We need a bolt cutter for builders and fencing crews, the people who cut mesh, tie bars, soft bolts and chain on site all day. The merchants we sell through want a cheap trade tool, not a showpiece. Plan on 60,000 a year, and it has to leave our factory at about 9 euros.

The usual job is 7 mm mesh wire, up to 750 N/mm2 tensile strength. Reckon on 500 N on each grip as the most a user will give. The wire should part within that, wherever it lies along the edges, and nothing in the handles may bend if somebody leans on them that hard with the tool already shut. Open, it should take an 8 mm bar at the middle of the edges. Shut, the edges must be within 0.2 mm of each other over their whole length, or thin tie wire just folds. Edges wear, so the user must be able to close them up again on site with one ordinary spanner.

It has to fit a van tray 500 mm long and 150 mm wide when closed, and weigh no more than 1.6 kg, because it often gets used overhead. When a wire lets go the handles snap together, so leave at least 40 mm between the grips for gloved fingers. It will live in wet vans and mud, and the pivots must still turn after a winter of that. Shops hang it from a 5 mm peg.

---

**What a 7 mm wire asks for**

1. *Cutting force.* The wire has 38.5 mm² of section, so pulling it apart at 750 N/mm² would take 28.9 kN. Two wedges sinking in from both sides break the core a little sooner. I design for 25 kN, to be confirmed by test cuts.

2. *Where the force acts.* In the open jaws a 7 mm wire goes in until it is 18 mm ahead of the line of the jaw bolts. That is the rated cut.

**Where the leverage comes from**

3. *Two stages of lever.* A plain pair of levers on one pivot, as long as the tray allows, puts the hands about 420 mm behind the pivot. It needs 25,000 × 18 / 420 = 1,070 N a hand. Even with the wire only 10 mm from the pivot it needs 595 N. So the handles drive a toggle, and the toggle drives the tails of two rocking jaws.

4. *Jaw stage.* Each jaw turns on its own bolt, 39 mm from the other. Its tail bolt lies 74 mm behind, which gives 74 / 18 = 4.1 to 1. The tail carries 25 / 4.1 = 6.1 kN.

5. *Toggle stage.* The handle heads share a centre bolt that stops 6 mm short of the line through the tail bolts. The hands push 339 mm behind it, so the ratio at closing is 339 / 6 = 56.5, and 232 overall. Stop lugs on the heads meet there. Past the line, the tails would draw together and the edges would part again.

6. *Opening.* The eyes at the tails meet when each tail has moved in 16.8 mm. Each jaw has then turned 13°, and the middle of the edges, 17.5 mm ahead of the bolts, stands 2 × 17.5 × sin 13° = 7.9 mm apart, plus 1 mm because each jaw turns about its own bolt, 19.5 mm to the side. The price is a wide swing: the handles spread 114°.

**Holding two jaws together**

7. *Straps.* Two straps tie the jaw bolts together and carry 25 + 6.1 = 31.1 kN. Each is C45, 23 × 4.76 mm with 10 mm holes, so the stress beside a hole is 15,500 / (13 × 4.76) = 250 MPa. The jaw bolts have 9.9 mm shanks in double shear: 31,100 / (2 × 77) = 202 MPa.

8. *Timing.* Jaws and straps alone would fold sideways like a parallelogram. Meshing teeth on the jaws would cure that, but they must be cut on 120,000 jaws a year. A bought 6 mm roller in a plain notch in each jaw does the job for less. The jaw is most stressed at that notch. If it were 29 mm broad there, I estimate 950 MPa in the rated cut against a yield near 1,200, and the same force from about 23 mm ahead of the jaw bolts outward would yield the notch locally. So it is 37 mm broad, which brings the estimate down to 650 MPa, and to 650 × 28 / 18 = 1,010 MPa with the wire at the tips.

9. *Edges.* The jaws are 8 mm thick, in 42CrMo4, with a 60° edge and a 0.3 mm land. The edges end 28 mm ahead of the jaw bolts; at 39 mm the rated wire would need about 550 N a hand. Only the edge is hardened, and it is tempered to 52 HRC, since at 56 it would splinter sooner. The body stays at 42 HRC, so that it is tougher. Behind the edge the faces slope apart. Without that relief they would collide as the jaws rock.

**Taking up wear**

10. *A swinging arm.* One tail bolt sits on an arm riveted to its head. An M6 screw through the arm's back pushes against the head and swings the arm outward; a second M6 screw pulls the arm back and jams the setting. Both have 10 mm hexagons. An eccentric tail bolt has fewer pieces, but for the same travel each cut would try to turn it back with 6.1 kN × 1.2 mm = 7.3 N·m.

11. *The screw carries the cut.* It sits 27 mm from the rivet and the tail bolt 43.5 mm, so it takes 6.1 × 43.5 / 27 = 9.8 kN. The same force on a wire at the tips, 28 mm ahead of the jaw bolts, would put 15 kN on it. I order class 12.9, which bears 19.5 kN.

**Handles that survive leaning**

12. *Tube on a forged stub.* Forging head and handle in one would need a long die for what is mostly plain bar. The cost aim favours a short forging and stock tube, 19.05 × 1.8 mm in S355. At the stub's end 500 N gives 120 N·m, and 120,000 / 385 mm³ = 312 MPa, against a yield of 355. At the stub's root it gives 144 N·m and about 450 MPa before the fillet's peak; C45 at 35 HRC yields at roughly 850.

13. *Splay.* The handles lean out 4.6° each, which leaves 59 mm between the grips at their collars. Parallel tubes from the same heads would leave 20 mm.

**Making 60,000 a year**

- Jaws: drop forged, milled, reamed, toughened, induction hardened along the edge, tempered, ground and blackened. Forging asks for draft from a mid-plane parting. One shape, turned over, serves both sides.
- Straps: pierced and blanked from strip, reamed, hardened, tumbled and blackened. The holes stay more than one thickness from the edge.
- Heads and arm: C45, drop forged, then slotted or milled, reamed, toughened and painted. The plain head's two eyes share one straight slot, and the heads' stubs are turned.
- Jaw and hinge bolts: 23MnB4, cold headed, thread rolled and hardened. One hinge bolt shape serves all three joints.
- Rivet: soft C10C, cold headed.
- Tubes: sawn, countersunk and crimped onto the stubs.
- Grips: TPE, injection moulded over a core, with a 6 mm hole for the peg.
- Bought: roller, lock nuts, plain washers, both M6 screws and a split spring washer.

**Putting it together**

1. Push each tube onto its head's stub and crimp it.
2. Put the arm over its head and set the rivet, leaving the arm free to swing.
3. Join the heads with the centre bolt and lock nut, then paint the joined handles with the fits masked.
4. Press the jaw bolts into the front strap. Add jaws, greased roller, rear strap, washers and lock nuts. The nuts tighten on the bolts' shoulders, so the jaws keep 0.2 mm of side play.
5. Slide the jaw tails into their forks and fit the tail bolts and nuts.
6. Fit the adjusting screw, spring washer and lock screw. Set the edges with paper, about 0.5 mm outward at the tail bolt.
7. Warm the grips and push them on. Oil the pivots and make a test cut.

**Against the brief**

- 7 mm wire within 500 N a grip, wherever it lies: to be tested. Deep in the jaws I estimate 330 N without friction. At the tips the tail carries 25,000 × 28 / 74 = 9.5 kN, and with the wire half cut the centre bolt stands 16 mm short of the line through the tail bolts. That asks for 9,500 × 16 / 339 = 450 N and leaves 50 N for friction in the pivots. Handles 50 mm shorter would need about 525 N there. At a friction coefficient of 0.15 the pins take 0.15 × (9,500 × 4 × 2.2 + 34,500 × 5 × 0.21) / 339 = 53 N, so 500 N isn't shown to be enough at the tips. Either the edges must end nearer the jaw bolts, or test cuts there must prove the friction lower.
- 500 N on the closed handles: met for the tubes and stubs by the sums in 12. Even a push at the tube's end, 265 mm behind the stub, gives the tube 500 × 265 / 385 = 344 MPa against 355, though that leaves only 3% to spare. The rest of the heads, the crimps and the stop lugs are to be tested.
- 8 mm bar at mid-edge: met, 8.9 mm.
- Edges within 0.2 mm: to be measured once the arm is set. The edges are drawn touching, but the arm only turns the jaws and can't close a heel gap left by grinding or hole spacing, so both need tolerances. Before setting, pin play can leave an estimated 0.19 mm at the tips, with nothing to spare, so step 6 cannot be skipped.
- Wear taken up with one spanner: met in part. The tail bolt moves 2.4 mm. Assembly uses about 0.5 mm of that, and the rest closes the edges by 1.9 × 18 / 74 = 0.5 mm at the rated cut. The jaws close by turning, so the tips meet first, and even wear leaves a gap at the heels. With heels 7 mm and tips 28 mm ahead of the bolts, it passes 0.2 mm once each edge has lost 0.2 / (2 × 21 / 28) = 0.13 mm. Would you accept new jaws that soon?
- Tray 500 × 150 mm: met, 489 × 127 mm.
- 1.6 kg: met, 1.44 kg.
- 40 mm between grips: met, 59 mm.
- 5 mm peg: met, 6 mm hole.
- A winter of wet: to be tested. Paint, black oxide, oil and grease are the only protection; there are no seals.
- 9 euros: not costed. Paired shapes, the shared hinge bolt, stock tube and bought fasteners serve it.

Two weak spots remain. At the roller notch, 1,010 MPa against a yield near 1,200 is only an estimate, so the notches must be measured after the test cuts at the tips. Repeated cuts can crack them below yield, so their fatigue life must be worked out too. And with 232 to 1 at closing, hardened wire can overload the edges, so the instructions exclude it. Splinters could hit the user's eyes, above all overhead, so the instructions ask for goggles too. At 52 HRC the edges should dent instead, and they will wear sooner. Tests must show that they do; if they still splinter, they must be tempered softer.

Please hold the release of the model that follows until the edges, notches, handles and wet pivots are tested, the cost is worked out and you have answered about worn jaws, since a no would change the jaws.

design.py (build123d, millimetres) builds the pieces and their assembly, and ends with product, the parts list, where each made piece names the folder of its shop programs. Its other words: bodies: what moves as one, the first standing still; joins: how the copies of a body hold; joints: a tree, each at 0 in the pose drawn; stops: copies that meet at the end of a range; loops: pins that close a linkage; order: each copy with the way it comes from, and how far; show: about six seconds of the product at work; set: formed after fitting; along: threaded on before the wire is fixed; yearly: how many are made in a year; spec: the ratings, loads, sizes and flows of such a product.

FILE: design.py
"""Bolt cutter, 490 mm. The tool is drawn about its mid-plane: the centre bolt is the origin and the jaws point to +y."""
from math import acos, atan2, degrees, hypot, radians, tan

from build123d import *


# Linkage, closed
PIVOT_X, PIVOT_Y = 19.5, 80  # jaw bolts
TAIL_X, TAIL_Y = 26, 6  # tail bolts
PIVOT_D, HINGE_D, PIN_PLAY = 10, 8, 0.1  # reamed holes, and what comes off the shanks
TONGUE_T, FORK_GAP, FORK_T, EYE_R = 8, 8.3, 16, 9.2
DRAFT, EDGE_R, WEB_R = 7, 1.5, 1  # all forgings; their outlines run anticlockwise round circles (x, y, r), and a negative r is a hollow

# Jaw
TIP_Y, TAIL_HOLE, TAIL_R = 108, (TAIL_X, TAIL_Y), 8.5
JAW_OUTLINE = [(*TAIL_HOLE, TAIL_R), (35, 16.5, -5), (18, 77, 22), (3, TIP_Y - 3, 3), (1, TIP_Y - 2, 2), (1.5, 75.5, 2.5), (-1, 68, -5.3)]
EDGE_LAND, BEVEL, BEVEL_DEEP = 0.3, 30, 7.5  # the edges meet on the centre line
HEEL_Y, RELIEF_X, RELIEF_Y = 87, 1.8, 72  # the heel stays under the strap when open; behind it the jaws slope apart, so that they can rock
PIVOT_HOLE = PIVOT_X + PIN_PLAY / 2, PIVOT_Y  # it lies against its bolt as in the cut, so that the play does not part the edges
RECESS_AT, RECESS_L, RECESS_W, RECESS_DEEP, RECESS_SLOPE = (20.5, 51), 22, 10, 1, 30
ROLLER_D, NOTCH_D = 6, 6.2  # the timing roller keeps the jaws level

# Straps and bolts
STRAP_L, STRAP_CORNER_L, STRAP_W, STRAP_T, STRAP_R, STRAP_GAP = 63, 59, 23, 4.76, 1, 8.2
THREAD_D, PITCH, TIP_CHAMFER = 8, 1.25, 0.6  # M8
SCREW_D, SCREW_PITCH = 6, 1  # M6, on the hinge bolts and at the arm
CAP_D, CAP_H, CAP_R, JAW_BOLT_L = 13, 3, 1, 30
KNURL_D, KNURL_L = 10.1, 4  # keeps the round head from turning
STACK = 2 * STRAP_T + STRAP_GAP  # the jaw bolt's shoulder is this long: nut and washer tighten on it and leave the jaws free
HEX_AF, HEX_D, HEX_H, HEX_CHAMFER = 11, 12.6, 3.6, 0.6
HINGE_BOLT_L, NECK_D, NECK_L = 25, 4.7, 1.5  # the shoulder runs through both cheeks of a fork, and the nut tightens on it over a neck
WASHER_D, WASHER_BORE, WASHER_T = 16, 8.4, 1.6

# Heads
HEAD_T, WEB_T, BOSS_R, BOSS_SLOPE, LUG_Y, LUG_R = 14, 7, 8.3, 15, -43, 3.6
SLOT_DEEP, TONGUE_R = 10, 7.7  # from the line of the bolts to the bottom of the fork, and the tongue's bearing face
PLAIN_OUTLINE = [(0, 0, EYE_R), (-10.8, 13, -7), (-TAIL_X, TAIL_Y, EYE_R), (-184, -19, -150), (-33, -55.5, 3), (-18.7, -56.5, 3),
                 (-10.3, -51.7, -5), (0, LUG_Y, LUG_R), (-7.5, -33.5, -5), (-4, -14.5, -5)]
PANEL, PANEL_SLOPE = [(8, -18.5, 2.5), (-25, -17.3, 2.5), (-26.5, -43.5, 2.5), (8, -47, 2.5)], 20
ADJUSTER_OUTLINE = [(0, 0, EYE_R), (0.5, -13.3, -3.6), (2.5, -36, -3), (0, LUG_Y, LUG_R), (9.3, -52.7, -6), (18.7, -56.5, 3), (32.7, -55.5, 3),
                    (32, -50, 3), (40, -39.5, -10), (24.1, -37.5, 5.7), (25, -25.5, 3), (20.7, -19.3, -3), (13.2, -5.5, 5)]
FLANK, FLANK_SLOPE = [(-12, 12, 3), (-12, -52, 3), (5.3, -52, 3), (12.8, -4.5, -4.5), (22, 3, 3), (22, 12, 3)], 42

# Adjusting arm, from its rivet
ARM_L, ARM_LEAN, ARM_BACK_X = 43.5, 2.5, 8.7
ARM_OUTLINE = [(0, 0, 8.6), (2, 6, 8.6), (1.4, 36, EYE_R), (0, ARM_L, EYE_R)]
ARM_WEB = [(6.2, 2.5), (12, 2.5), (12, 33.5), (0, 33.5)]  # the back of the channel, 1.2 d thick at the adjusting screw
SEAT_T, CHANNEL_W = 10, 10.3  # the head keeps 2 mm of wall beside the lock screw
RUN_OUT_AT, RUN_OUT_R = (-26.6, 5.8), 31.5  # where the channel narrows to the fork for the jaw
SEAT_R, PAD_Y, PAD_R = 9.3, 23, 6.35  # the seat of the arm, and the flat that the adjusting screw bears on
RIVET_D, RIVET_HOLE = 6, 6.1
RIVET_HEAD_D, RIVET_HEAD_H = 9, 3
ADJUST_Y, LOCK_Y = 27, 9
ARM_SWING, ARM_RETURN = 3.2, 1.2  # outward until its hole meets the lock screw, and inward until its cheeks meet the rib of the head
ADJUST_L, LOCK_L = 25, 16
LOCK_WASHER_D, LOCK_WASHER_BORE, LOCK_WASHER_T, LOCK_WASHER_SPLIT = 11.8, 6.1, 1.6, 0.8  # pressed flat from 3.2
LOCK_HOLE, LOCK_TAP_X, LOCK_DRILL_X = 7, -8, -10

# Tubes and stubs, from the tube's mouth
MOUTH_X, MOUTH_Y, SPLAY = 25.4, -52, 4.6
TUBE_D = 19.05
TUBE_WALL, TUBE_L = 1.8, 312  # drawn to its bore within 0.1, so that it slides over the stub
STUB_D, STUB_L, LEAD_D, LEAD_L = 15.1, 47, 13, 3  # turned: its round sides carry the hand's moment
STUB_FLATS, FLAT_SLOPE = 11.5, 1.8  # forged, and fuller toward the end, so that the crimp locks
STUB_STOCK, NOSE_D, NOSE_H = 1, 12, 1
CRIMP_L, CRIMP_WALL = 52, 1.85  # the closed die shrinks the tube onto the stub all round, and its wall thickens evenly
SEAM, ROOT_R, MOUTH_CHAMFER = 0.4, 2, 1.2  # the stub's fillet lies in the chamfer of the mouth
COLLAR = [(-12, 44, 23, -9.5), (-5, 28, 16, -3.2), (-SEAM, 20.4, 14.6, 0), (1, STUB_D + 2 * STUB_STOCK, STUB_FLATS, 0)]  # ovals: distance, width, height, offset across

# Grip; rows are (outer x, its distance from the mouth, inner x, its distance, half height)
GRIP_AT, GRIP_L, GRIP_FULL, GRIP_DRAFT = 224.5, 104.5, 0.72, 2
GRIP_ROWS = [(11.5, -2, -11.5, 2, 11.3), (16.5, 11, -15.3, 16, 13.2), (13, 18, -13.2, 22.5, 12.4), (12, 27, -12, 31, 12.2),
             (12.1, 38, -13.1, 40, 12.2), (12.3, 49, -12.5, 50, 12.2), (12.6, 59, -13.7, 59, 12.2), (12.8, 69, -13, 69, 12.2),
             (13, 79, -15, 79, 12.2), (13, 87, -14.6, 88, 12.1), (12, 94.5, -13.6, 97, 10.5), (8, 99, -11, 103, 6.5),
             (3, 101.7, -7, 105.2, 2.5)]
GRIP_BORE, BORE_DRAFT, FLARE_D, FLARE_L = 18.95, 0.5, 19.6, 3  # the flare leads the tube in, and the bore is stretched 4% on average
AIR_L, AIR_D = 7.5, 8  # room for air behind the tube
HANG_AT, HANG_D = (-7, -98.5), 6
TREAD_AT, TREAD_L, TREAD_W, TREAD_Z, TREAD_RIM = 63, 56, 17, 11.2, 1.4
DIAMOND_PITCH, DIAMOND, DIAMOND_H, DIAMOND_SLOPE = 3.5, 2.2, 0.8, 45
THUMB_PADS, THUMB_L, THUMB_W, THUMB_R = [Pos(11.2, -30), Pos(-11.3, -31) * Rot(0, 0, 180)], 20, 9, 50
THUMB_RIBS, THUMB_ARC, THUMB_RIB_R = 7, 15, 0.5

HANDLE = Pos(MOUTH_X, MOUTH_Y) * Rot(0, 0, SPLAY)
ARM = Pos(TAIL_X, TAIL_Y) * Rot(0, 0, -ARM_LEAN) * Pos(0, -ARM_L)
OVER = Rot(0, 180, 0)
PLAIN_EYES = [(0, 0), (-TAIL_X, TAIL_Y)]
TOGGLE_L, TOGGLE_ANGLE = hypot(TAIL_X, TAIL_Y), degrees(atan2(TAIL_Y, TAIL_X))
OPENING = 2 * (degrees(acos(EYE_R / TOGGLE_L)) - TOGGLE_ANGLE)  # until the eyes at the two tails meet
ON_FLOOR = (Align.CENTER, Align.CENTER, Align.MIN)


def outline(circles):
    """A face bounded by these circles and the tangents between them."""
    with BuildSketch() as shape:
        with BuildLine():
            sides = []
            for (*a, ra), (*b, rb) in zip(circles, circles[1:] + circles[:1]):
                span = Vector(b) - Vector(a)
                out = span.normalized().rotate(Axis.Z, -degrees(acos((ra - rb) / span.length)))
                sides.append(Line(Vector(a) + out * ra, Vector(b) + out * rb))
            for before, after in zip(sides, sides[1:] + sides[:1]):
                TangentArc(before @ 1, after @ 0, tangent=before % 1)
        make_face()
    return shape.sketch


def forged_half(circles, thickness):
    with BuildPart() as half:
        extrude(outline(circles), thickness / 2, taper=DRAFT)
        fillet(faces().sort_by(Axis.Z)[-1].edges(), EDGE_R)
    return half.part


def sunk(circles, slope):
    """What the die sinks into a head, down to its web."""
    with BuildPart() as panel:
        extrude(Pos(Z=WEB_T / 2) * outline(circles), (HEAD_T - WEB_T) / 2 + 0.2, taper=-slope)
        fillet(faces().sort_by(Axis.Z)[0].edges(), EDGE_R)
    return panel.part


def collar():
    """The head's blend into the tube."""
    with BuildPart() as body:
        for along, width, height, x in COLLAR:
            with BuildSketch(Plane.XZ.offset(along)), Locations((x, 0)):
                SlotOverall(width, height)
        loft(ruled=True)
    return body.part


def flats_at(along):
    return STUB_FLATS + 2 * along * tan(radians(FLAT_SLOPE))


def flatted(profile):
    """A round bar through these (distance from the mouth, diameter), with the stub's two flats."""
    (start, _), (end, _) = profile[0], profile[-1]
    with BuildPart() as bar:
        with BuildSketch():
            Polygon((0, -start), (0, -end), *[(d / 2, -along) for along, d in reversed(profile) if d], align=None)
        revolve(axis=Axis.Y)
        for side in Pos(), OVER:
            split(bisect_by=Plane(side * Pos(Z=STUB_FLATS / 2) * Rot(-FLAT_SLOPE, 0, 0)), keep=Keep.BOTTOM)
    return bar.part


def with_stub(body, mouth):
    """A forged head whose end runs into the oval of the tube, and on as the stub."""
    rough = STUB_D + 2 * STUB_STOCK
    with BuildPart() as cut:
        with BuildSketch(Plane.XZ.offset(COLLAR[0][0])):
            Rectangle(COLLAR[-2][1] + 5, 2 * HEAD_T)
        extrude(amount=-2 * COLLAR[0][0])
        add(collar(), mode=Mode.SUBTRACT)
    with BuildPart() as head:
        add(mouth.inverse() * body)
        add(cut.part, mode=Mode.SUBTRACT)
        add(flatted([(-SEAM - 1, rough), (STUB_L - LEAD_L, rough), (STUB_L, NOSE_D), (STUB_L + NOSE_H, 0)]))
    return mouth * head.part


def stub_turning():
    """What the lathe takes off a stub."""
    with BuildPart() as chips:
        with BuildSketch():
            Polygon((STUB_D / 2, SEAM), (STUB_D / 2, LEAD_L - STUB_L), (LEAD_D / 2, -STUB_L), (STUB_D, -STUB_L), (STUB_D, SEAM), align=None)
            fillet(vertices().group_by(Axis.Y)[-1].sort_by(Axis.X)[0], ROOT_R)
        revolve(axis=Axis.Y)
    return chips.part


def jaw_forging(stock=0):
    with BuildPart() as jaw:
        extrude(outline(JAW_OUTLINE), TONGUE_T / 2 + stock, taper=DRAFT)
        with BuildSketch(Plane.XY.offset(TONGUE_T / 2 - RECESS_DEEP)):
            with Locations(RECESS_AT):
                SlotOverall(RECESS_L, RECESS_W, rotation=90)
        extrude(amount=RECESS_DEEP + stock, taper=-RECESS_SLOPE, mode=Mode.SUBTRACT)
        mirror(about=Plane.XY)
    return jaw.part


def make_jaw():
    rise = EDGE_LAND / 2 + BEVEL_DEEP * tan(radians(BEVEL))
    with BuildPart() as bevel:  # it runs out at the heel in a round sweep
        with BuildSketch(Plane.XZ.offset(-HEEL_Y)) as wedge:
            Polygon((0, EDGE_LAND / 2), (BEVEL_DEEP, rise), (0, rise), align=None)
        revolve(axis=Axis((0, HEEL_Y, rise), (1, 0, 0)))
        extrude(Plane.XZ.offset(-HEEL_Y) * wedge.sketch_local, TIP_Y - HEEL_Y, dir=(0, 1, 0))
    with BuildPart() as jaw:
        add(jaw_forging())
        split(bisect_by=Plane.YZ)
        with BuildSketch():
            Polygon((0, HEEL_Y), (0, RELIEF_Y), (RELIEF_X, RELIEF_Y), align=None)
        extrude(amount=TONGUE_T, both=True, mode=Mode.SUBTRACT)
        add([bevel.part, bevel.part.mirror(Plane.XY)], mode=Mode.SUBTRACT)
        for centre, d in (PIVOT_HOLE, PIVOT_D), (TAIL_HOLE, HINGE_D), ((0, PIVOT_Y), NOTCH_D):
            with Locations(centre):
                Hole(d / 2)
    return jaw.part


def make_strap():
    x, y = STRAP_CORNER_L / 2, STRAP_W / 2
    with BuildPart() as strap:
        with BuildSketch():
            with BuildLine():
                Line((0, -y), (x, -y))
                ThreePointArc((x, -y), (STRAP_L / 2, 0), (x, y))
                Line((x, y), (0, y))
                mirror(about=Plane.YZ)
            make_face()
            fillet(vertices().filter_by(lambda v: abs(v.X) > PIVOT_X), STRAP_R)
            with GridLocations(2 * PIVOT_X, 0, 2, 1):
                Circle(PIVOT_D / 2, mode=Mode.SUBTRACT)
        extrude(amount=STRAP_T)
    return strap.part


def plain_head_forging():
    with BuildPart() as head:
        add(forged_half(PLAIN_OUTLINE, HEAD_T))
        add(sunk(PANEL, PANEL_SLOPE), mode=Mode.SUBTRACT)
        fillet(edges(Select.NEW), WEB_R)
        with BuildSketch(Plane.XY.offset(HEAD_T / 2 - EDGE_R)):
            with Locations(*PLAIN_EYES):
                Circle(BOSS_R)
        extrude(amount=(FORK_T - HEAD_T) / 2 + EDGE_R, taper=BOSS_SLOPE)
        mirror(about=Plane.XY)
    return with_stub(head.part, OVER * HANDLE)


def make_plain_head():
    with BuildPart() as head:
        add(plain_head_forging())
        add(OVER * HANDLE * stub_turning(), mode=Mode.SUBTRACT)
        with Locations(Rot(0, 0, -TOGGLE_ANGLE) * Pos(-TOGGLE_L / 2, 0)):
            Box(2 * TOGGLE_L, 2 * SLOT_DEEP, FORK_GAP, mode=Mode.SUBTRACT)
        with Locations((LUG_R, LUG_Y)):
            Box(2 * LUG_R, 4 * LUG_R, HEAD_T, mode=Mode.SUBTRACT)
        with Locations(*PLAIN_EYES):
            Hole(HINGE_D / 2)
    return head.part


def adjuster_head_forging(stock=0):
    with BuildPart() as head:
        add(forged_half(ADJUSTER_OUTLINE, HEAD_T))
        add(sunk(FLANK, FLANK_SLOPE), mode=Mode.SUBTRACT)
        fillet(edges(Select.NEW), WEB_R)
        with BuildSketch(Plane.XY.offset(WEB_T / 2)):
            Circle(TONGUE_R)
        extrude(amount=(TONGUE_T - WEB_T) / 2 + stock, taper=BOSS_SLOPE)
        mirror(about=Plane.XY)
    return with_stub(head.part, HANDLE)


def make_adjuster_head():
    with BuildPart() as head:
        add(adjuster_head_forging())
        add(HANDLE * stub_turning(), mode=Mode.SUBTRACT)
        with BuildSketch(Plane.XY.offset(SEAT_T / 2), Plane.XY.offset(-HEAD_T - SEAT_T / 2)):
            with Locations(ARM * Pos(-SEAT_R, -SEAT_R)):
                RectangleRounded(4 * SEAT_R, 1.5 * ARM_L, SEAT_R, align=Align.MIN)
        with BuildSketch(Plane.XY.offset(TONGUE_T / 2), Plane.XY.offset(-HEAD_T - TONGUE_T / 2)):
            Circle(SLOT_DEEP)
        extrude(amount=HEAD_T, mode=Mode.SUBTRACT)
        with BuildSketch():
            with Locations(ARM * Pos(PAD_R - SEAT_R, ARM_L)):
                SlotCenterPoint((0, 0), (0, ARM_L - PAD_Y), 2 * PAD_R)
            with Locations((-LUG_R, LUG_Y)):
                Rectangle(2 * LUG_R, 4 * LUG_R)
        extrude(amount=HEAD_T, both=True, mode=Mode.SUBTRACT)
        Hole(HINGE_D / 2)
        with Locations(ARM):
            Hole(RIVET_HOLE / 2)
        for d, x in (SCREW_D, LOCK_TAP_X), (SCREW_D - SCREW_PITCH, LOCK_DRILL_X):
            with Locations(ARM * Pos(x, LOCK_Y) * Rot(0, 90, 0)):
                Cylinder(d / 2, 2 * SEAT_R, align=ON_FLOOR, mode=Mode.SUBTRACT)
    return head.part


def arm_forging():
    with BuildPart() as arm:
        add(forged_half(ARM_OUTLINE, FORK_T))
        mirror(about=Plane.XY)
    return arm.part


def make_arm():
    with BuildPart() as arm:
        add(arm_forging())
        split(bisect_by=Plane.YZ.offset(ARM_BACK_X), keep=Keep.BOTTOM)
        with BuildSketch():
            Rectangle(4 * EYE_R, 3 * ARM_L)
            Polygon(*ARM_WEB, align=None, mode=Mode.SUBTRACT)
        extrude(amount=FORK_GAP / 2, both=True, mode=Mode.SUBTRACT)
        with BuildSketch():
            Rectangle(4 * EYE_R, 2 * (LOCK_Y + SCREW_D / 2))
            with Locations(RUN_OUT_AT):
                Circle(RUN_OUT_R)
            Polygon(*ARM_WEB, align=None, mode=Mode.SUBTRACT)
        extrude(amount=CHANNEL_W / 2, both=True, mode=Mode.SUBTRACT)
        for y, d in (0, RIVET_HOLE), (ARM_L, HINGE_D):
            with Locations((0, y)):
                Hole(d / 2)
        for y, d in (LOCK_Y, LOCK_HOLE), (ADJUST_Y, SCREW_D):
            with Locations(Plane.YZ * Pos(y, 0)):
                Hole(d / 2)
    return arm.part


def make_jaw_bolt():
    with BuildPart() as bolt:
        Cylinder(CAP_D / 2, CAP_H, align=ON_FLOOR)
        fillet(edges().sort_by(Axis.Z)[-1], CAP_R)
        for d, length in (KNURL_D, KNURL_L), (PIVOT_D - PIN_PLAY, STACK), (THREAD_D, JAW_BOLT_L):
            with BuildSketch():
                Circle(d / 2)
            extrude(amount=-length)
        chamfer(edges().sort_by(Axis.Z)[0], TIP_CHAMFER)
    return bolt.part


def make_hinge_bolt():
    with BuildPart() as bolt:
        Cylinder(HEX_D / 2, HEX_H, align=ON_FLOOR)
        chamfer(edges().sort_by(Axis.Z)[-1], HEX_CHAMFER)
        with BuildSketch():
            RegularPolygon(HEX_AF / 2, 6, major_radius=False)
        extrude(amount=HEX_H, mode=Mode.INTERSECT)
        for d, start, end in (HINGE_D - PIN_PLAY, 0, FORK_T), (NECK_D, FORK_T, FORK_T + NECK_L), (SCREW_D, FORK_T + NECK_L, HINGE_BOLT_L):
            with BuildSketch(Plane.XY.offset(-start)):
                Circle(d / 2)
            extrude(amount=start - end)
        chamfer(edges().sort_by(Axis.Z)[0], TIP_CHAMFER)
    return bolt.part


def rivet_blank(length):
    with BuildPart() as rivet:
        with BuildSketch(Plane.XZ):
            with BuildLine():
                Polyline((RIVET_HEAD_D / 2, 0), (RIVET_D / 2, 0), (RIVET_D / 2, -length), (0, -length), (0, RIVET_HEAD_H))
                TangentArc((0, RIVET_HEAD_H), (RIVET_HEAD_D / 2, 0), tangent=(1, 0))
            make_face()
        revolve(axis=Axis.Z)
    return rivet.part


def make_rivet():
    with BuildPart() as rivet:
        add(rivet_blank(FORK_T / 2))
        mirror(about=Plane.XY.offset(-FORK_T / 2))
    return rivet.part


def make_tube():
    bore, seat = TUBE_D - 2 * TUBE_WALL, STUB_L - LEAD_L
    with BuildPart() as tube:
        for along in 0, seat / 2, seat:
            with BuildSketch(Plane.XZ.offset(along)):
                Circle(STUB_D / 2)
                Rectangle(STUB_D, flats_at(along), mode=Mode.INTERSECT)
                offset(amount=CRIMP_WALL)
        with BuildSketch(Plane.XZ.offset(CRIMP_L)):
            Circle(TUBE_D / 2)
        loft(ruled=True)
        extrude(faces().sort_by(Axis.Y)[0], TUBE_L - CRIMP_L)
        add(flatted([(0, STUB_D), (seat, STUB_D), (CRIMP_L, bore), (TUBE_L, bore)]), mode=Mode.SUBTRACT)
        chamfer(faces().sort_by(Axis.Y)[-1].inner_wires()[0].edges(), MOUTH_CHAMFER)
    return tube.part


def grip_section(outer_x, outer_l, inner_x, inner_l, high):
    outer, inner = Vector(outer_x, -outer_l), Vector(inner_x, -inner_l)
    across = outer - inner
    wide = across.length / 2
    with BuildSketch(Plane((outer + inner) / 2, x_dir=across, z_dir=across.cross(Vector(0, 0, 1)))) as section:
        with BuildLine():
            Bezier((wide, 0), (wide - GRIP_FULL * high * tan(radians(GRIP_DRAFT)), GRIP_FULL * high), (GRIP_FULL * wide, high), (0, high))
            mirror(about=Plane.YZ)
            mirror(about=Plane.XZ)
        make_face()
    return section.sketch


def tread_cut():
    """The sunk panel of a grip, less the diamonds that stand in it."""
    step, straight = DIAMOND_PITCH / 2, (TREAD_L - TREAD_W) / 2
    places = range(-int(TREAD_L / DIAMOND_PITCH), int(TREAD_L / DIAMOND_PITCH) + 1)
    lattice = [(i * step, j * step) for i in places for j in places if (i + j) % 2 == 0]
    with BuildPart() as tread:
        with BuildSketch():
            SlotOverall(TREAD_L, TREAD_W, rotation=90)
        extrude(amount=2 * DIAMOND_H, taper=-DIAMOND_SLOPE)
        with BuildSketch():
            with Locations([(x, y) for x, y in lattice if hypot(x, max(abs(y) - straight, 0)) < TREAD_W / 2 - TREAD_RIM]):
                Rectangle(DIAMOND, DIAMOND, rotation=45)
        extrude(amount=DIAMOND_H, taper=DIAMOND_SLOPE, mode=Mode.SUBTRACT)
    return Pos(0, -TREAD_AT, TREAD_Z) * tread.part


def thumb_cut():
    """The oval hollow in each side of a grip, less the ribs that cross it."""
    with BuildPart() as pad:
        with BuildSketch(), Locations((THUMB_R, 0)):
            Circle(THUMB_R)
            with PolarLocations(THUMB_R, THUMB_RIBS, 180 - THUMB_ARC / 2, THUMB_ARC, endpoint=True):
                Circle(THUMB_RIB_R, mode=Mode.SUBTRACT)
        extrude(amount=THUMB_W, both=True)
        with BuildSketch(Plane.YZ.offset(-1)):
            SlotOverall(THUMB_L, THUMB_W)
        extrude(amount=THUMB_W, mode=Mode.INTERSECT)
    return pad.part

def grip_outside():
    sections, tread, thumb = [grip_section(*row) for row in GRIP_ROWS], tread_cut(), thumb_cut()
    with BuildPart() as grip:
        loft(sections[:2])
        loft(sections[1:])
        split(bisect_by=Plane.XZ.offset(GRIP_L), keep=Keep.BOTTOM)
        with Locations(HANG_AT):
            Hole(HANG_D / 2)
        add([tread, OVER * tread, *(place * thumb for place in THUMB_PADS)], mode=Mode.SUBTRACT)
    return grip.part


def grip_bore(beyond=5):
    deep = TUBE_L - GRIP_AT
    with BuildPart() as bore:
        with BuildSketch():
            Polygon((0, beyond), (0, -deep - AIR_L), (AIR_D / 2, -deep - AIR_L), (GRIP_BORE / 2 - (deep - FLARE_L) * tan(radians(BORE_DRAFT)), -deep),
                    (GRIP_BORE / 2, -FLARE_L), (FLARE_D / 2, 0), (FLARE_D / 2, beyond), align=None)
        revolve(axis=Axis.Y)
    return bore.part


def make_grip():
    with BuildPart() as grip:
        add(grip_outside())
        add(grip_bore(), mode=Mode.SUBTRACT)
    return grip.part


# Bought parts
def hexagon(across_flats, height):
    with BuildPart() as part:
        Cylinder(across_flats / 3 ** 0.5, height, align=ON_FLOOR)
        chamfer(edges().filter_by(GeomType.CIRCLE), 0.06 * across_flats)
        with BuildSketch():
            RegularPolygon(across_flats / 2, 6, major_radius=False)
        extrude(amount=height, mode=Mode.INTERSECT)
    return part.part

def make_screw(length):
    with BuildPart() as screw:
        add(hexagon(10, 4))
        with BuildSketch():
            Circle(SCREW_D / 2)
        extrude(amount=-length)
        chamfer(edges().sort_by(Axis.Z)[0], TIP_CHAMFER)
    return screw.part


def make_lock_nut(d):
    across_flats, height, ring_d, top_d, ring_h = {6: (10, 5.2, 9.4, 8, 1.8), 8: (13, 6.8, 12.2, 10.4, 2.4)}[d]
    with BuildPart() as nut:
        add(hexagon(across_flats, height))
        with Locations((0, 0, height)):
            Cone(ring_d / 2, top_d / 2, ring_h, align=ON_FLOOR)
        Hole(d / 2)
    return nut.part


def make_washer(outside, bore, thickness):
    with BuildPart() as washer:
        Cylinder(outside / 2, thickness, align=ON_FLOOR)
        Hole(bore / 2)
    return washer.part


def make_spring_washer():
    with BuildPart() as washer:
        add(make_washer(LOCK_WASHER_D, LOCK_WASHER_BORE, LOCK_WASHER_T))
        Box(LOCK_WASHER_D, LOCK_WASHER_SPLIT, LOCK_WASHER_T, align=(Align.MIN, Align.CENTER, Align.MIN), mode=Mode.SUBTRACT)
    return washer.part


def make_roller():
    with BuildPart() as roller:
        Cylinder(ROLLER_D / 2, TONGUE_T)
        chamfer(edges().filter_by(GeomType.CIRCLE), 0.3)
    return roller.part


TILT = 1.187
LIE = Pos(0, PIVOT_Y, 0.07) * Rot(TILT, 0, 0) * Pos(0, -PIVOT_Y, JAW_BOLT_L - STACK / 2)
SIDES = [Pos(), OVER]
PIVOTS = [Pos(x, PIVOT_Y, STRAP_GAP / 2 + STRAP_T) for x in (PIVOT_X, -PIVOT_X)]
TAILS = [Pos(x, TAIL_Y, FORK_T / 2) * Rot(0, 0, 30) for x in (TAIL_X, -TAIL_X)]
CENTRE = Pos(0, 0, FORK_T / 2) * Rot(0, 0, 30)
ADJUST = ARM * Pos(ADJUST_L - SEAT_R, ADJUST_Y) * Rot(0, 90, 0)
LOCK = ARM * Pos(ARM_BACK_X, LOCK_Y) * Rot(0, 90, 0)

if __name__ == "__main__":
    jaw, strap, tube, grip, jaw_bolt, hinge_bolt = make_jaw(), make_strap(), make_tube(), make_grip(), make_jaw_bolt(), make_hinge_bolt()
    jaw_nut, hinge_nut, jaw_washer = make_lock_nut(THREAD_D), make_lock_nut(SCREW_D), make_washer(WASHER_D, WASHER_BORE, WASHER_T)
    assembly = Compound(children=[
        *[LIE * Pos(0, PIVOT_Y, z) * strap for z in (STRAP_GAP / 2, -STACK / 2)],  # Strap
        *[LIE * side * jaw for side in SIDES],  # Jaw
        LIE * Pos(0, PIVOT_Y) * make_roller(),  # Timing roller-1
        *[LIE * place * jaw_bolt for place in PIVOTS],  # Jaw bolt
        *[LIE * place * Pos(Z=-STACK) * OVER * jaw_washer for place in PIVOTS],  # Jaw washer
        *[LIE * place * Pos(Z=-STACK - WASHER_T) * OVER * jaw_nut for place in PIVOTS],  # Jaw nut
        LIE * make_plain_head(),  # Plain head-1
        LIE * make_adjuster_head(),  # Adjuster head-1
        LIE * ARM * make_arm(),  # Adjusting arm-1
        LIE * ARM * Pos(Z=FORK_T / 2) * make_rivet(),  # Rivet-1
        *[LIE * place * hinge_bolt for place in TAILS],  # Tail bolt
        LIE * CENTRE * hinge_bolt,  # Centre bolt-1
        *[LIE * place * Pos(Z=-FORK_T) * Rot(0, 180, 30) * hinge_nut for place in TAILS],  # Tail nut
        LIE * CENTRE * Pos(Z=-FORK_T) * Rot(0, 180, 30) * hinge_nut,  # Centre nut-1
        LIE * ADJUST * make_screw(ADJUST_L),  # Adjusting screw-1
        LIE * LOCK * make_spring_washer(),  # Washer-1
        LIE * LOCK * Pos(Z=LOCK_WASHER_T) * make_screw(LOCK_L),  # Lock screw-1
        *[LIE * side * HANDLE * tube for side in SIDES],  # Tube
        *[LIE * side * HANDLE * Pos(0, -GRIP_AT) * grip for side in SIDES],  # Grip
    ])


def at(place):
    return list((LIE * place).position)


def way(x, y, z, frame=Pos()):
    return list((LIE * frame * Pos(x, y, z)).position - (LIE * frame).position)


def hinge(name, on, moves, place, **more):
    return {"name": name, "type": "hinge", "on": on, "moves": moves, "at": at(place), "axis": UP, **more}


def screw(name, on, moves, place, **more):
    return {**hinge(name, on, moves, place, **more), "type": "screw", "axis": OUT, "pitch": SCREW_PITCH}


def thread(d, pitch, start, end):
    return [{"male": True, "d": d, "pitch": pitch, "from": [0, 0, -start], "to": [0, 0, -end]}]


def put(*copies, source, travel):
    return {"put": list(copies), "from": source, "travel": travel}


UP, DOWN, OUT = way(0, 0, 1), way(0, 0, -1), way(1, 0, 0, ARM)
BACK = [way(0, -1, 0, side * HANDLE) for side in SIDES]
TIP_R, SCREW_DEG = SCREW_D / 2 - TIP_CHAMFER, 360 / SCREW_PITCH * tan(radians(ARM_SWING))  # a screw's turn for the arm's swing, per mm from the rivet
SLACKEN, TAKE_UP, BACK_OFF = 2 * 360, SCREW_DEG * (ADJUST_Y - TIP_R), SCREW_DEG * (ADJUST_Y + TIP_R)
HINGE_THREAD = thread(SCREW_D, SCREW_PITCH, FORK_T + NECK_L, HINGE_BOLT_L)
CUT_N, CUT_AT, HAND_N = 25000, 18, 500  # 7 mm rod of 750 N/mm2, as deep as it goes in the open jaws, and the full force on each grip
BLACK, RED = "blackened steel", "#c8141c paint"
product = {
    "name": "Bolt cutter, 490 mm",
    "yearly": 60000,
    "pieces": {
        "Jaw": {"folder": "jaw", "material": "alloy steel 42CrMo4", "finish": BLACK},
        "Strap": {"folder": "strap", "material": "steel C45", "finish": BLACK},
        "Jaw bolt": {"folder": "jaw_bolt", "material": "bolt steel 23MnB4", "finish": BLACK, "threads": thread(THREAD_D, PITCH, STACK + PITCH, JAW_BOLT_L)},
        "Tail bolt": {"folder": "hinge_bolt", "material": "bolt steel 23MnB4", "finish": BLACK, "threads": HINGE_THREAD},
        "Centre bolt": {"folder": "centre_bolt", "material": "bolt steel 23MnB4", "finish": RED, "threads": HINGE_THREAD},
        "Plain head": {"folder": "plain_head", "material": "steel C45", "finish": RED},
        "Adjuster head": {"folder": "adjuster_head", "material": "steel C45", "finish": RED},
        "Adjusting arm": {"folder": "arm", "material": "steel C45", "finish": RED},
        "Rivet": {"folder": "rivet", "material": "cold-heading steel C10C", "finish": RED, "set": True},
        "Tube": {"folder": "tube", "material": "structural steel S355", "finish": RED, "set": True},
        "Grip": {"folder": "grip", "material": "TPE", "finish": "#1c1d20 plastic"},
        "Timing roller": {"bought": f"hardened bearing roller DIN 5402 {ROLLER_D}x{TONGUE_T}", "material": "bearing steel 100Cr6", "finish": "steel"},
        "Jaw washer": {"bought": "ISO7089 M8 300 HV", "finish": BLACK},
        "Jaw nut": {"bought": "ISO7040 M8", "finish": BLACK},
        "Tail nut": {"bought": "ISO7040 M6", "finish": BLACK},
        "Centre nut": {"bought": "ISO7040 M6", "finish": RED},
        "Adjusting screw": {"bought": f"ISO4017 M6x{ADJUST_L} 12.9", "finish": BLACK},  # it carries 10 kN in the rated cut, and up to 15 at the tip
        "Lock screw": {"bought": f"ISO4017 M6x{LOCK_L} 8.8", "finish": BLACK},
        "Washer": {"bought": "split spring washer DIN 127 B M6", "material": "spring steel", "finish": BLACK},  # takes up the tilt of the arm, and keeps the screws jammed
    },
    "bodies": {
        "straps": ["Strap-1", "Strap-2"],
        "right jaw": ["Jaw-1", "Timing roller-1"],  # the roller lies free in the notches of both jaws
        "left jaw": ["Jaw-2"],
        "right handle": ["Adjuster head-1", "Tube-1", "Grip-1"],
        "arm": ["Adjusting arm-1", "Rivet-1", "Tail bolt-1", "Tail nut-1"],
        "adjusting screw": ["Adjusting screw-1"],
        "lock screw": ["Lock screw-1", "Washer-1"],
        "left handle": ["Plain head-1", "Tube-2", "Grip-2", "Tail bolt-2", "Tail nut-2", "Centre bolt-1", "Centre nut-1"],
    },
    # The knurls are drawn at their blank's size; over their crests they are 0.4 larger than the strap's holes
    "joins": [["Jaw bolt-1", "Strap-1", "press"], ["Jaw bolt-2", "Strap-1", "press"], ["Rivet-1", "Adjusting arm-1", "stake"],
              ["Tube-1", "Adjuster head-1", "crimp"], ["Tube-2", "Plain head-1", "crimp"],
              ["Grip-1", "Tube-1", "press"], ["Grip-2", "Tube-2", "press"]],
    "joints": [
        hinge("right jaw", "straps", "right jaw", PIVOTS[0]),
        hinge("left jaw", "straps", "left jaw", PIVOTS[1]),
        hinge("left tail", "left jaw", "left handle", TAILS[1]),
        hinge("open", "left handle", "right handle", CENTRE, range=[0, OPENING], after={"arm": 0}, holds_by="hand"),
        # The gap is set with the jaws ajar and the lock screw slack: 0.5 mm outward takes up the toggle's play, and the rest closes up worn edges.
        screw("lock", "right handle", "lock screw", LOCK, range=[0, 12 * 360], comes_out=True),
        hinge("arm", "right handle", "arm", ARM, range=[-ARM_SWING, ARM_RETURN], after={"open": 40, "lock": SLACKEN, "adjust": BACK_OFF},
              holds_by=["Lock screw-1", "Adjusting arm-1"]),  # it is jammed between both screws, and the cut bears on the adjusting screw
        screw("adjust", "arm", "adjusting screw", ADJUST, range=[-TAKE_UP, 18 * 360], comes_out=True, after={"open": 40, "lock": SLACKEN, "arm": -ARM_SWING}),
    ],
    "loops": [{"between": ["right jaw", "arm"], "at": at(TAILS[0]), "axis": UP},
              {"between": ["left jaw", "right jaw"], "type": "slot", "at": at(Pos(0, PIVOT_Y)), "axis": UP, "along": [1, 0, 0]}],  # the roller
    "stops": [{"joint": "open", "at": 0, "between": ["Adjuster head-1", "Plain head-1"]},
              {"joint": "open", "at": OPENING, "between": ["Adjusting arm-1", "Plain head-1"]},
              {"joint": "arm", "at": ARM_RETURN, "between": ["Adjusting arm-1", "Adjuster head-1"]},
              {"joint": "arm", "at": -ARM_SWING, "between": ["Adjusting arm-1", "Lock screw-1"]},
              {"joint": "lock", "at": 0, "between": ["Washer-1", "Adjusting arm-1"]},
              {"joint": "adjust", "at": -TAKE_UP, "between": ["Adjusting screw-1", "Adjuster head-1"]}],
    "order": [  # the handles are painted as one, once crimped, riveted and joined by the centre bolt; heads, arm and bolt each list that coat
        {"group": "right handle", "steps": [
            {"put": ["Adjuster head-1"]},
            put("Tube-1", source=BACK[0], travel=50),
            put("Adjusting arm-1", source=OUT, travel=30),
            put("Rivet-1", source=UP, travel=25)]},
        {"group": "cutting head", "steps": [
            {"put": ["Strap-1"]},
            put("Jaw bolt-1", "Jaw bolt-2", source=UP, travel=30),
            put("Jaw-1", source=DOWN, travel=30),
            put("Jaw-2", source=DOWN, travel=30),
            put("Timing roller-1", source=DOWN, travel=15),
            put("Strap-2", source=DOWN, travel=20),
            put("Jaw washer-1", "Jaw washer-2", source=DOWN, travel=15),
            put("Jaw nut-1", "Jaw nut-2", source=DOWN, travel=15)]},
        {"put": ["Plain head-1"]},
        put("Tube-2", source=BACK[1], travel=50),
        put("@right handle", source=way(1, 0, 0), travel=30),
        put("Centre bolt-1", source=UP, travel=30),
        put("Centre nut-1", source=DOWN, travel=15),
        put("@cutting head", source=way(0, 1, 0), travel=30),
        put("Tail bolt-1", "Tail bolt-2", source=UP, travel=30),
        put("Tail nut-1", "Tail nut-2", source=DOWN, travel=15),
        put("Adjusting screw-1", source=OUT, travel=25),
        put("Washer-1", source=OUT, travel=10),
        put("Lock screw-1", source=OUT, travel=20),
        put("Grip-1", source=BACK[0], travel=95),
        put("Grip-2", source=BACK[1], travel=95)],
    "spec": {"size": [489, 127, None], "grams": 1440,
             "work": [{"drive": "open", "by": "arm", "out": "right jaw", "travel": 12, "newtons": CUT_N * CUT_AT}],
             "loads": [{"joint": "open", "newtons": HAND_N},
                       {"on": "Jaw-1", "newtons": CUT_N, "way": [1, 0, 0], "at": at(Pos(0, PIVOT_Y + CUT_AT))}]},
    "show": [{"move": {"open": 100, "arm": 0}, "seconds": 1.6}, {"move": {"open": 0, "arm": 0}, "seconds": 1.8},
             {"move": {"open": 70, "arm": 0}, "seconds": 1.2}, {"move": {"open": 0, "arm": 0}, "seconds": 1.4}],
}
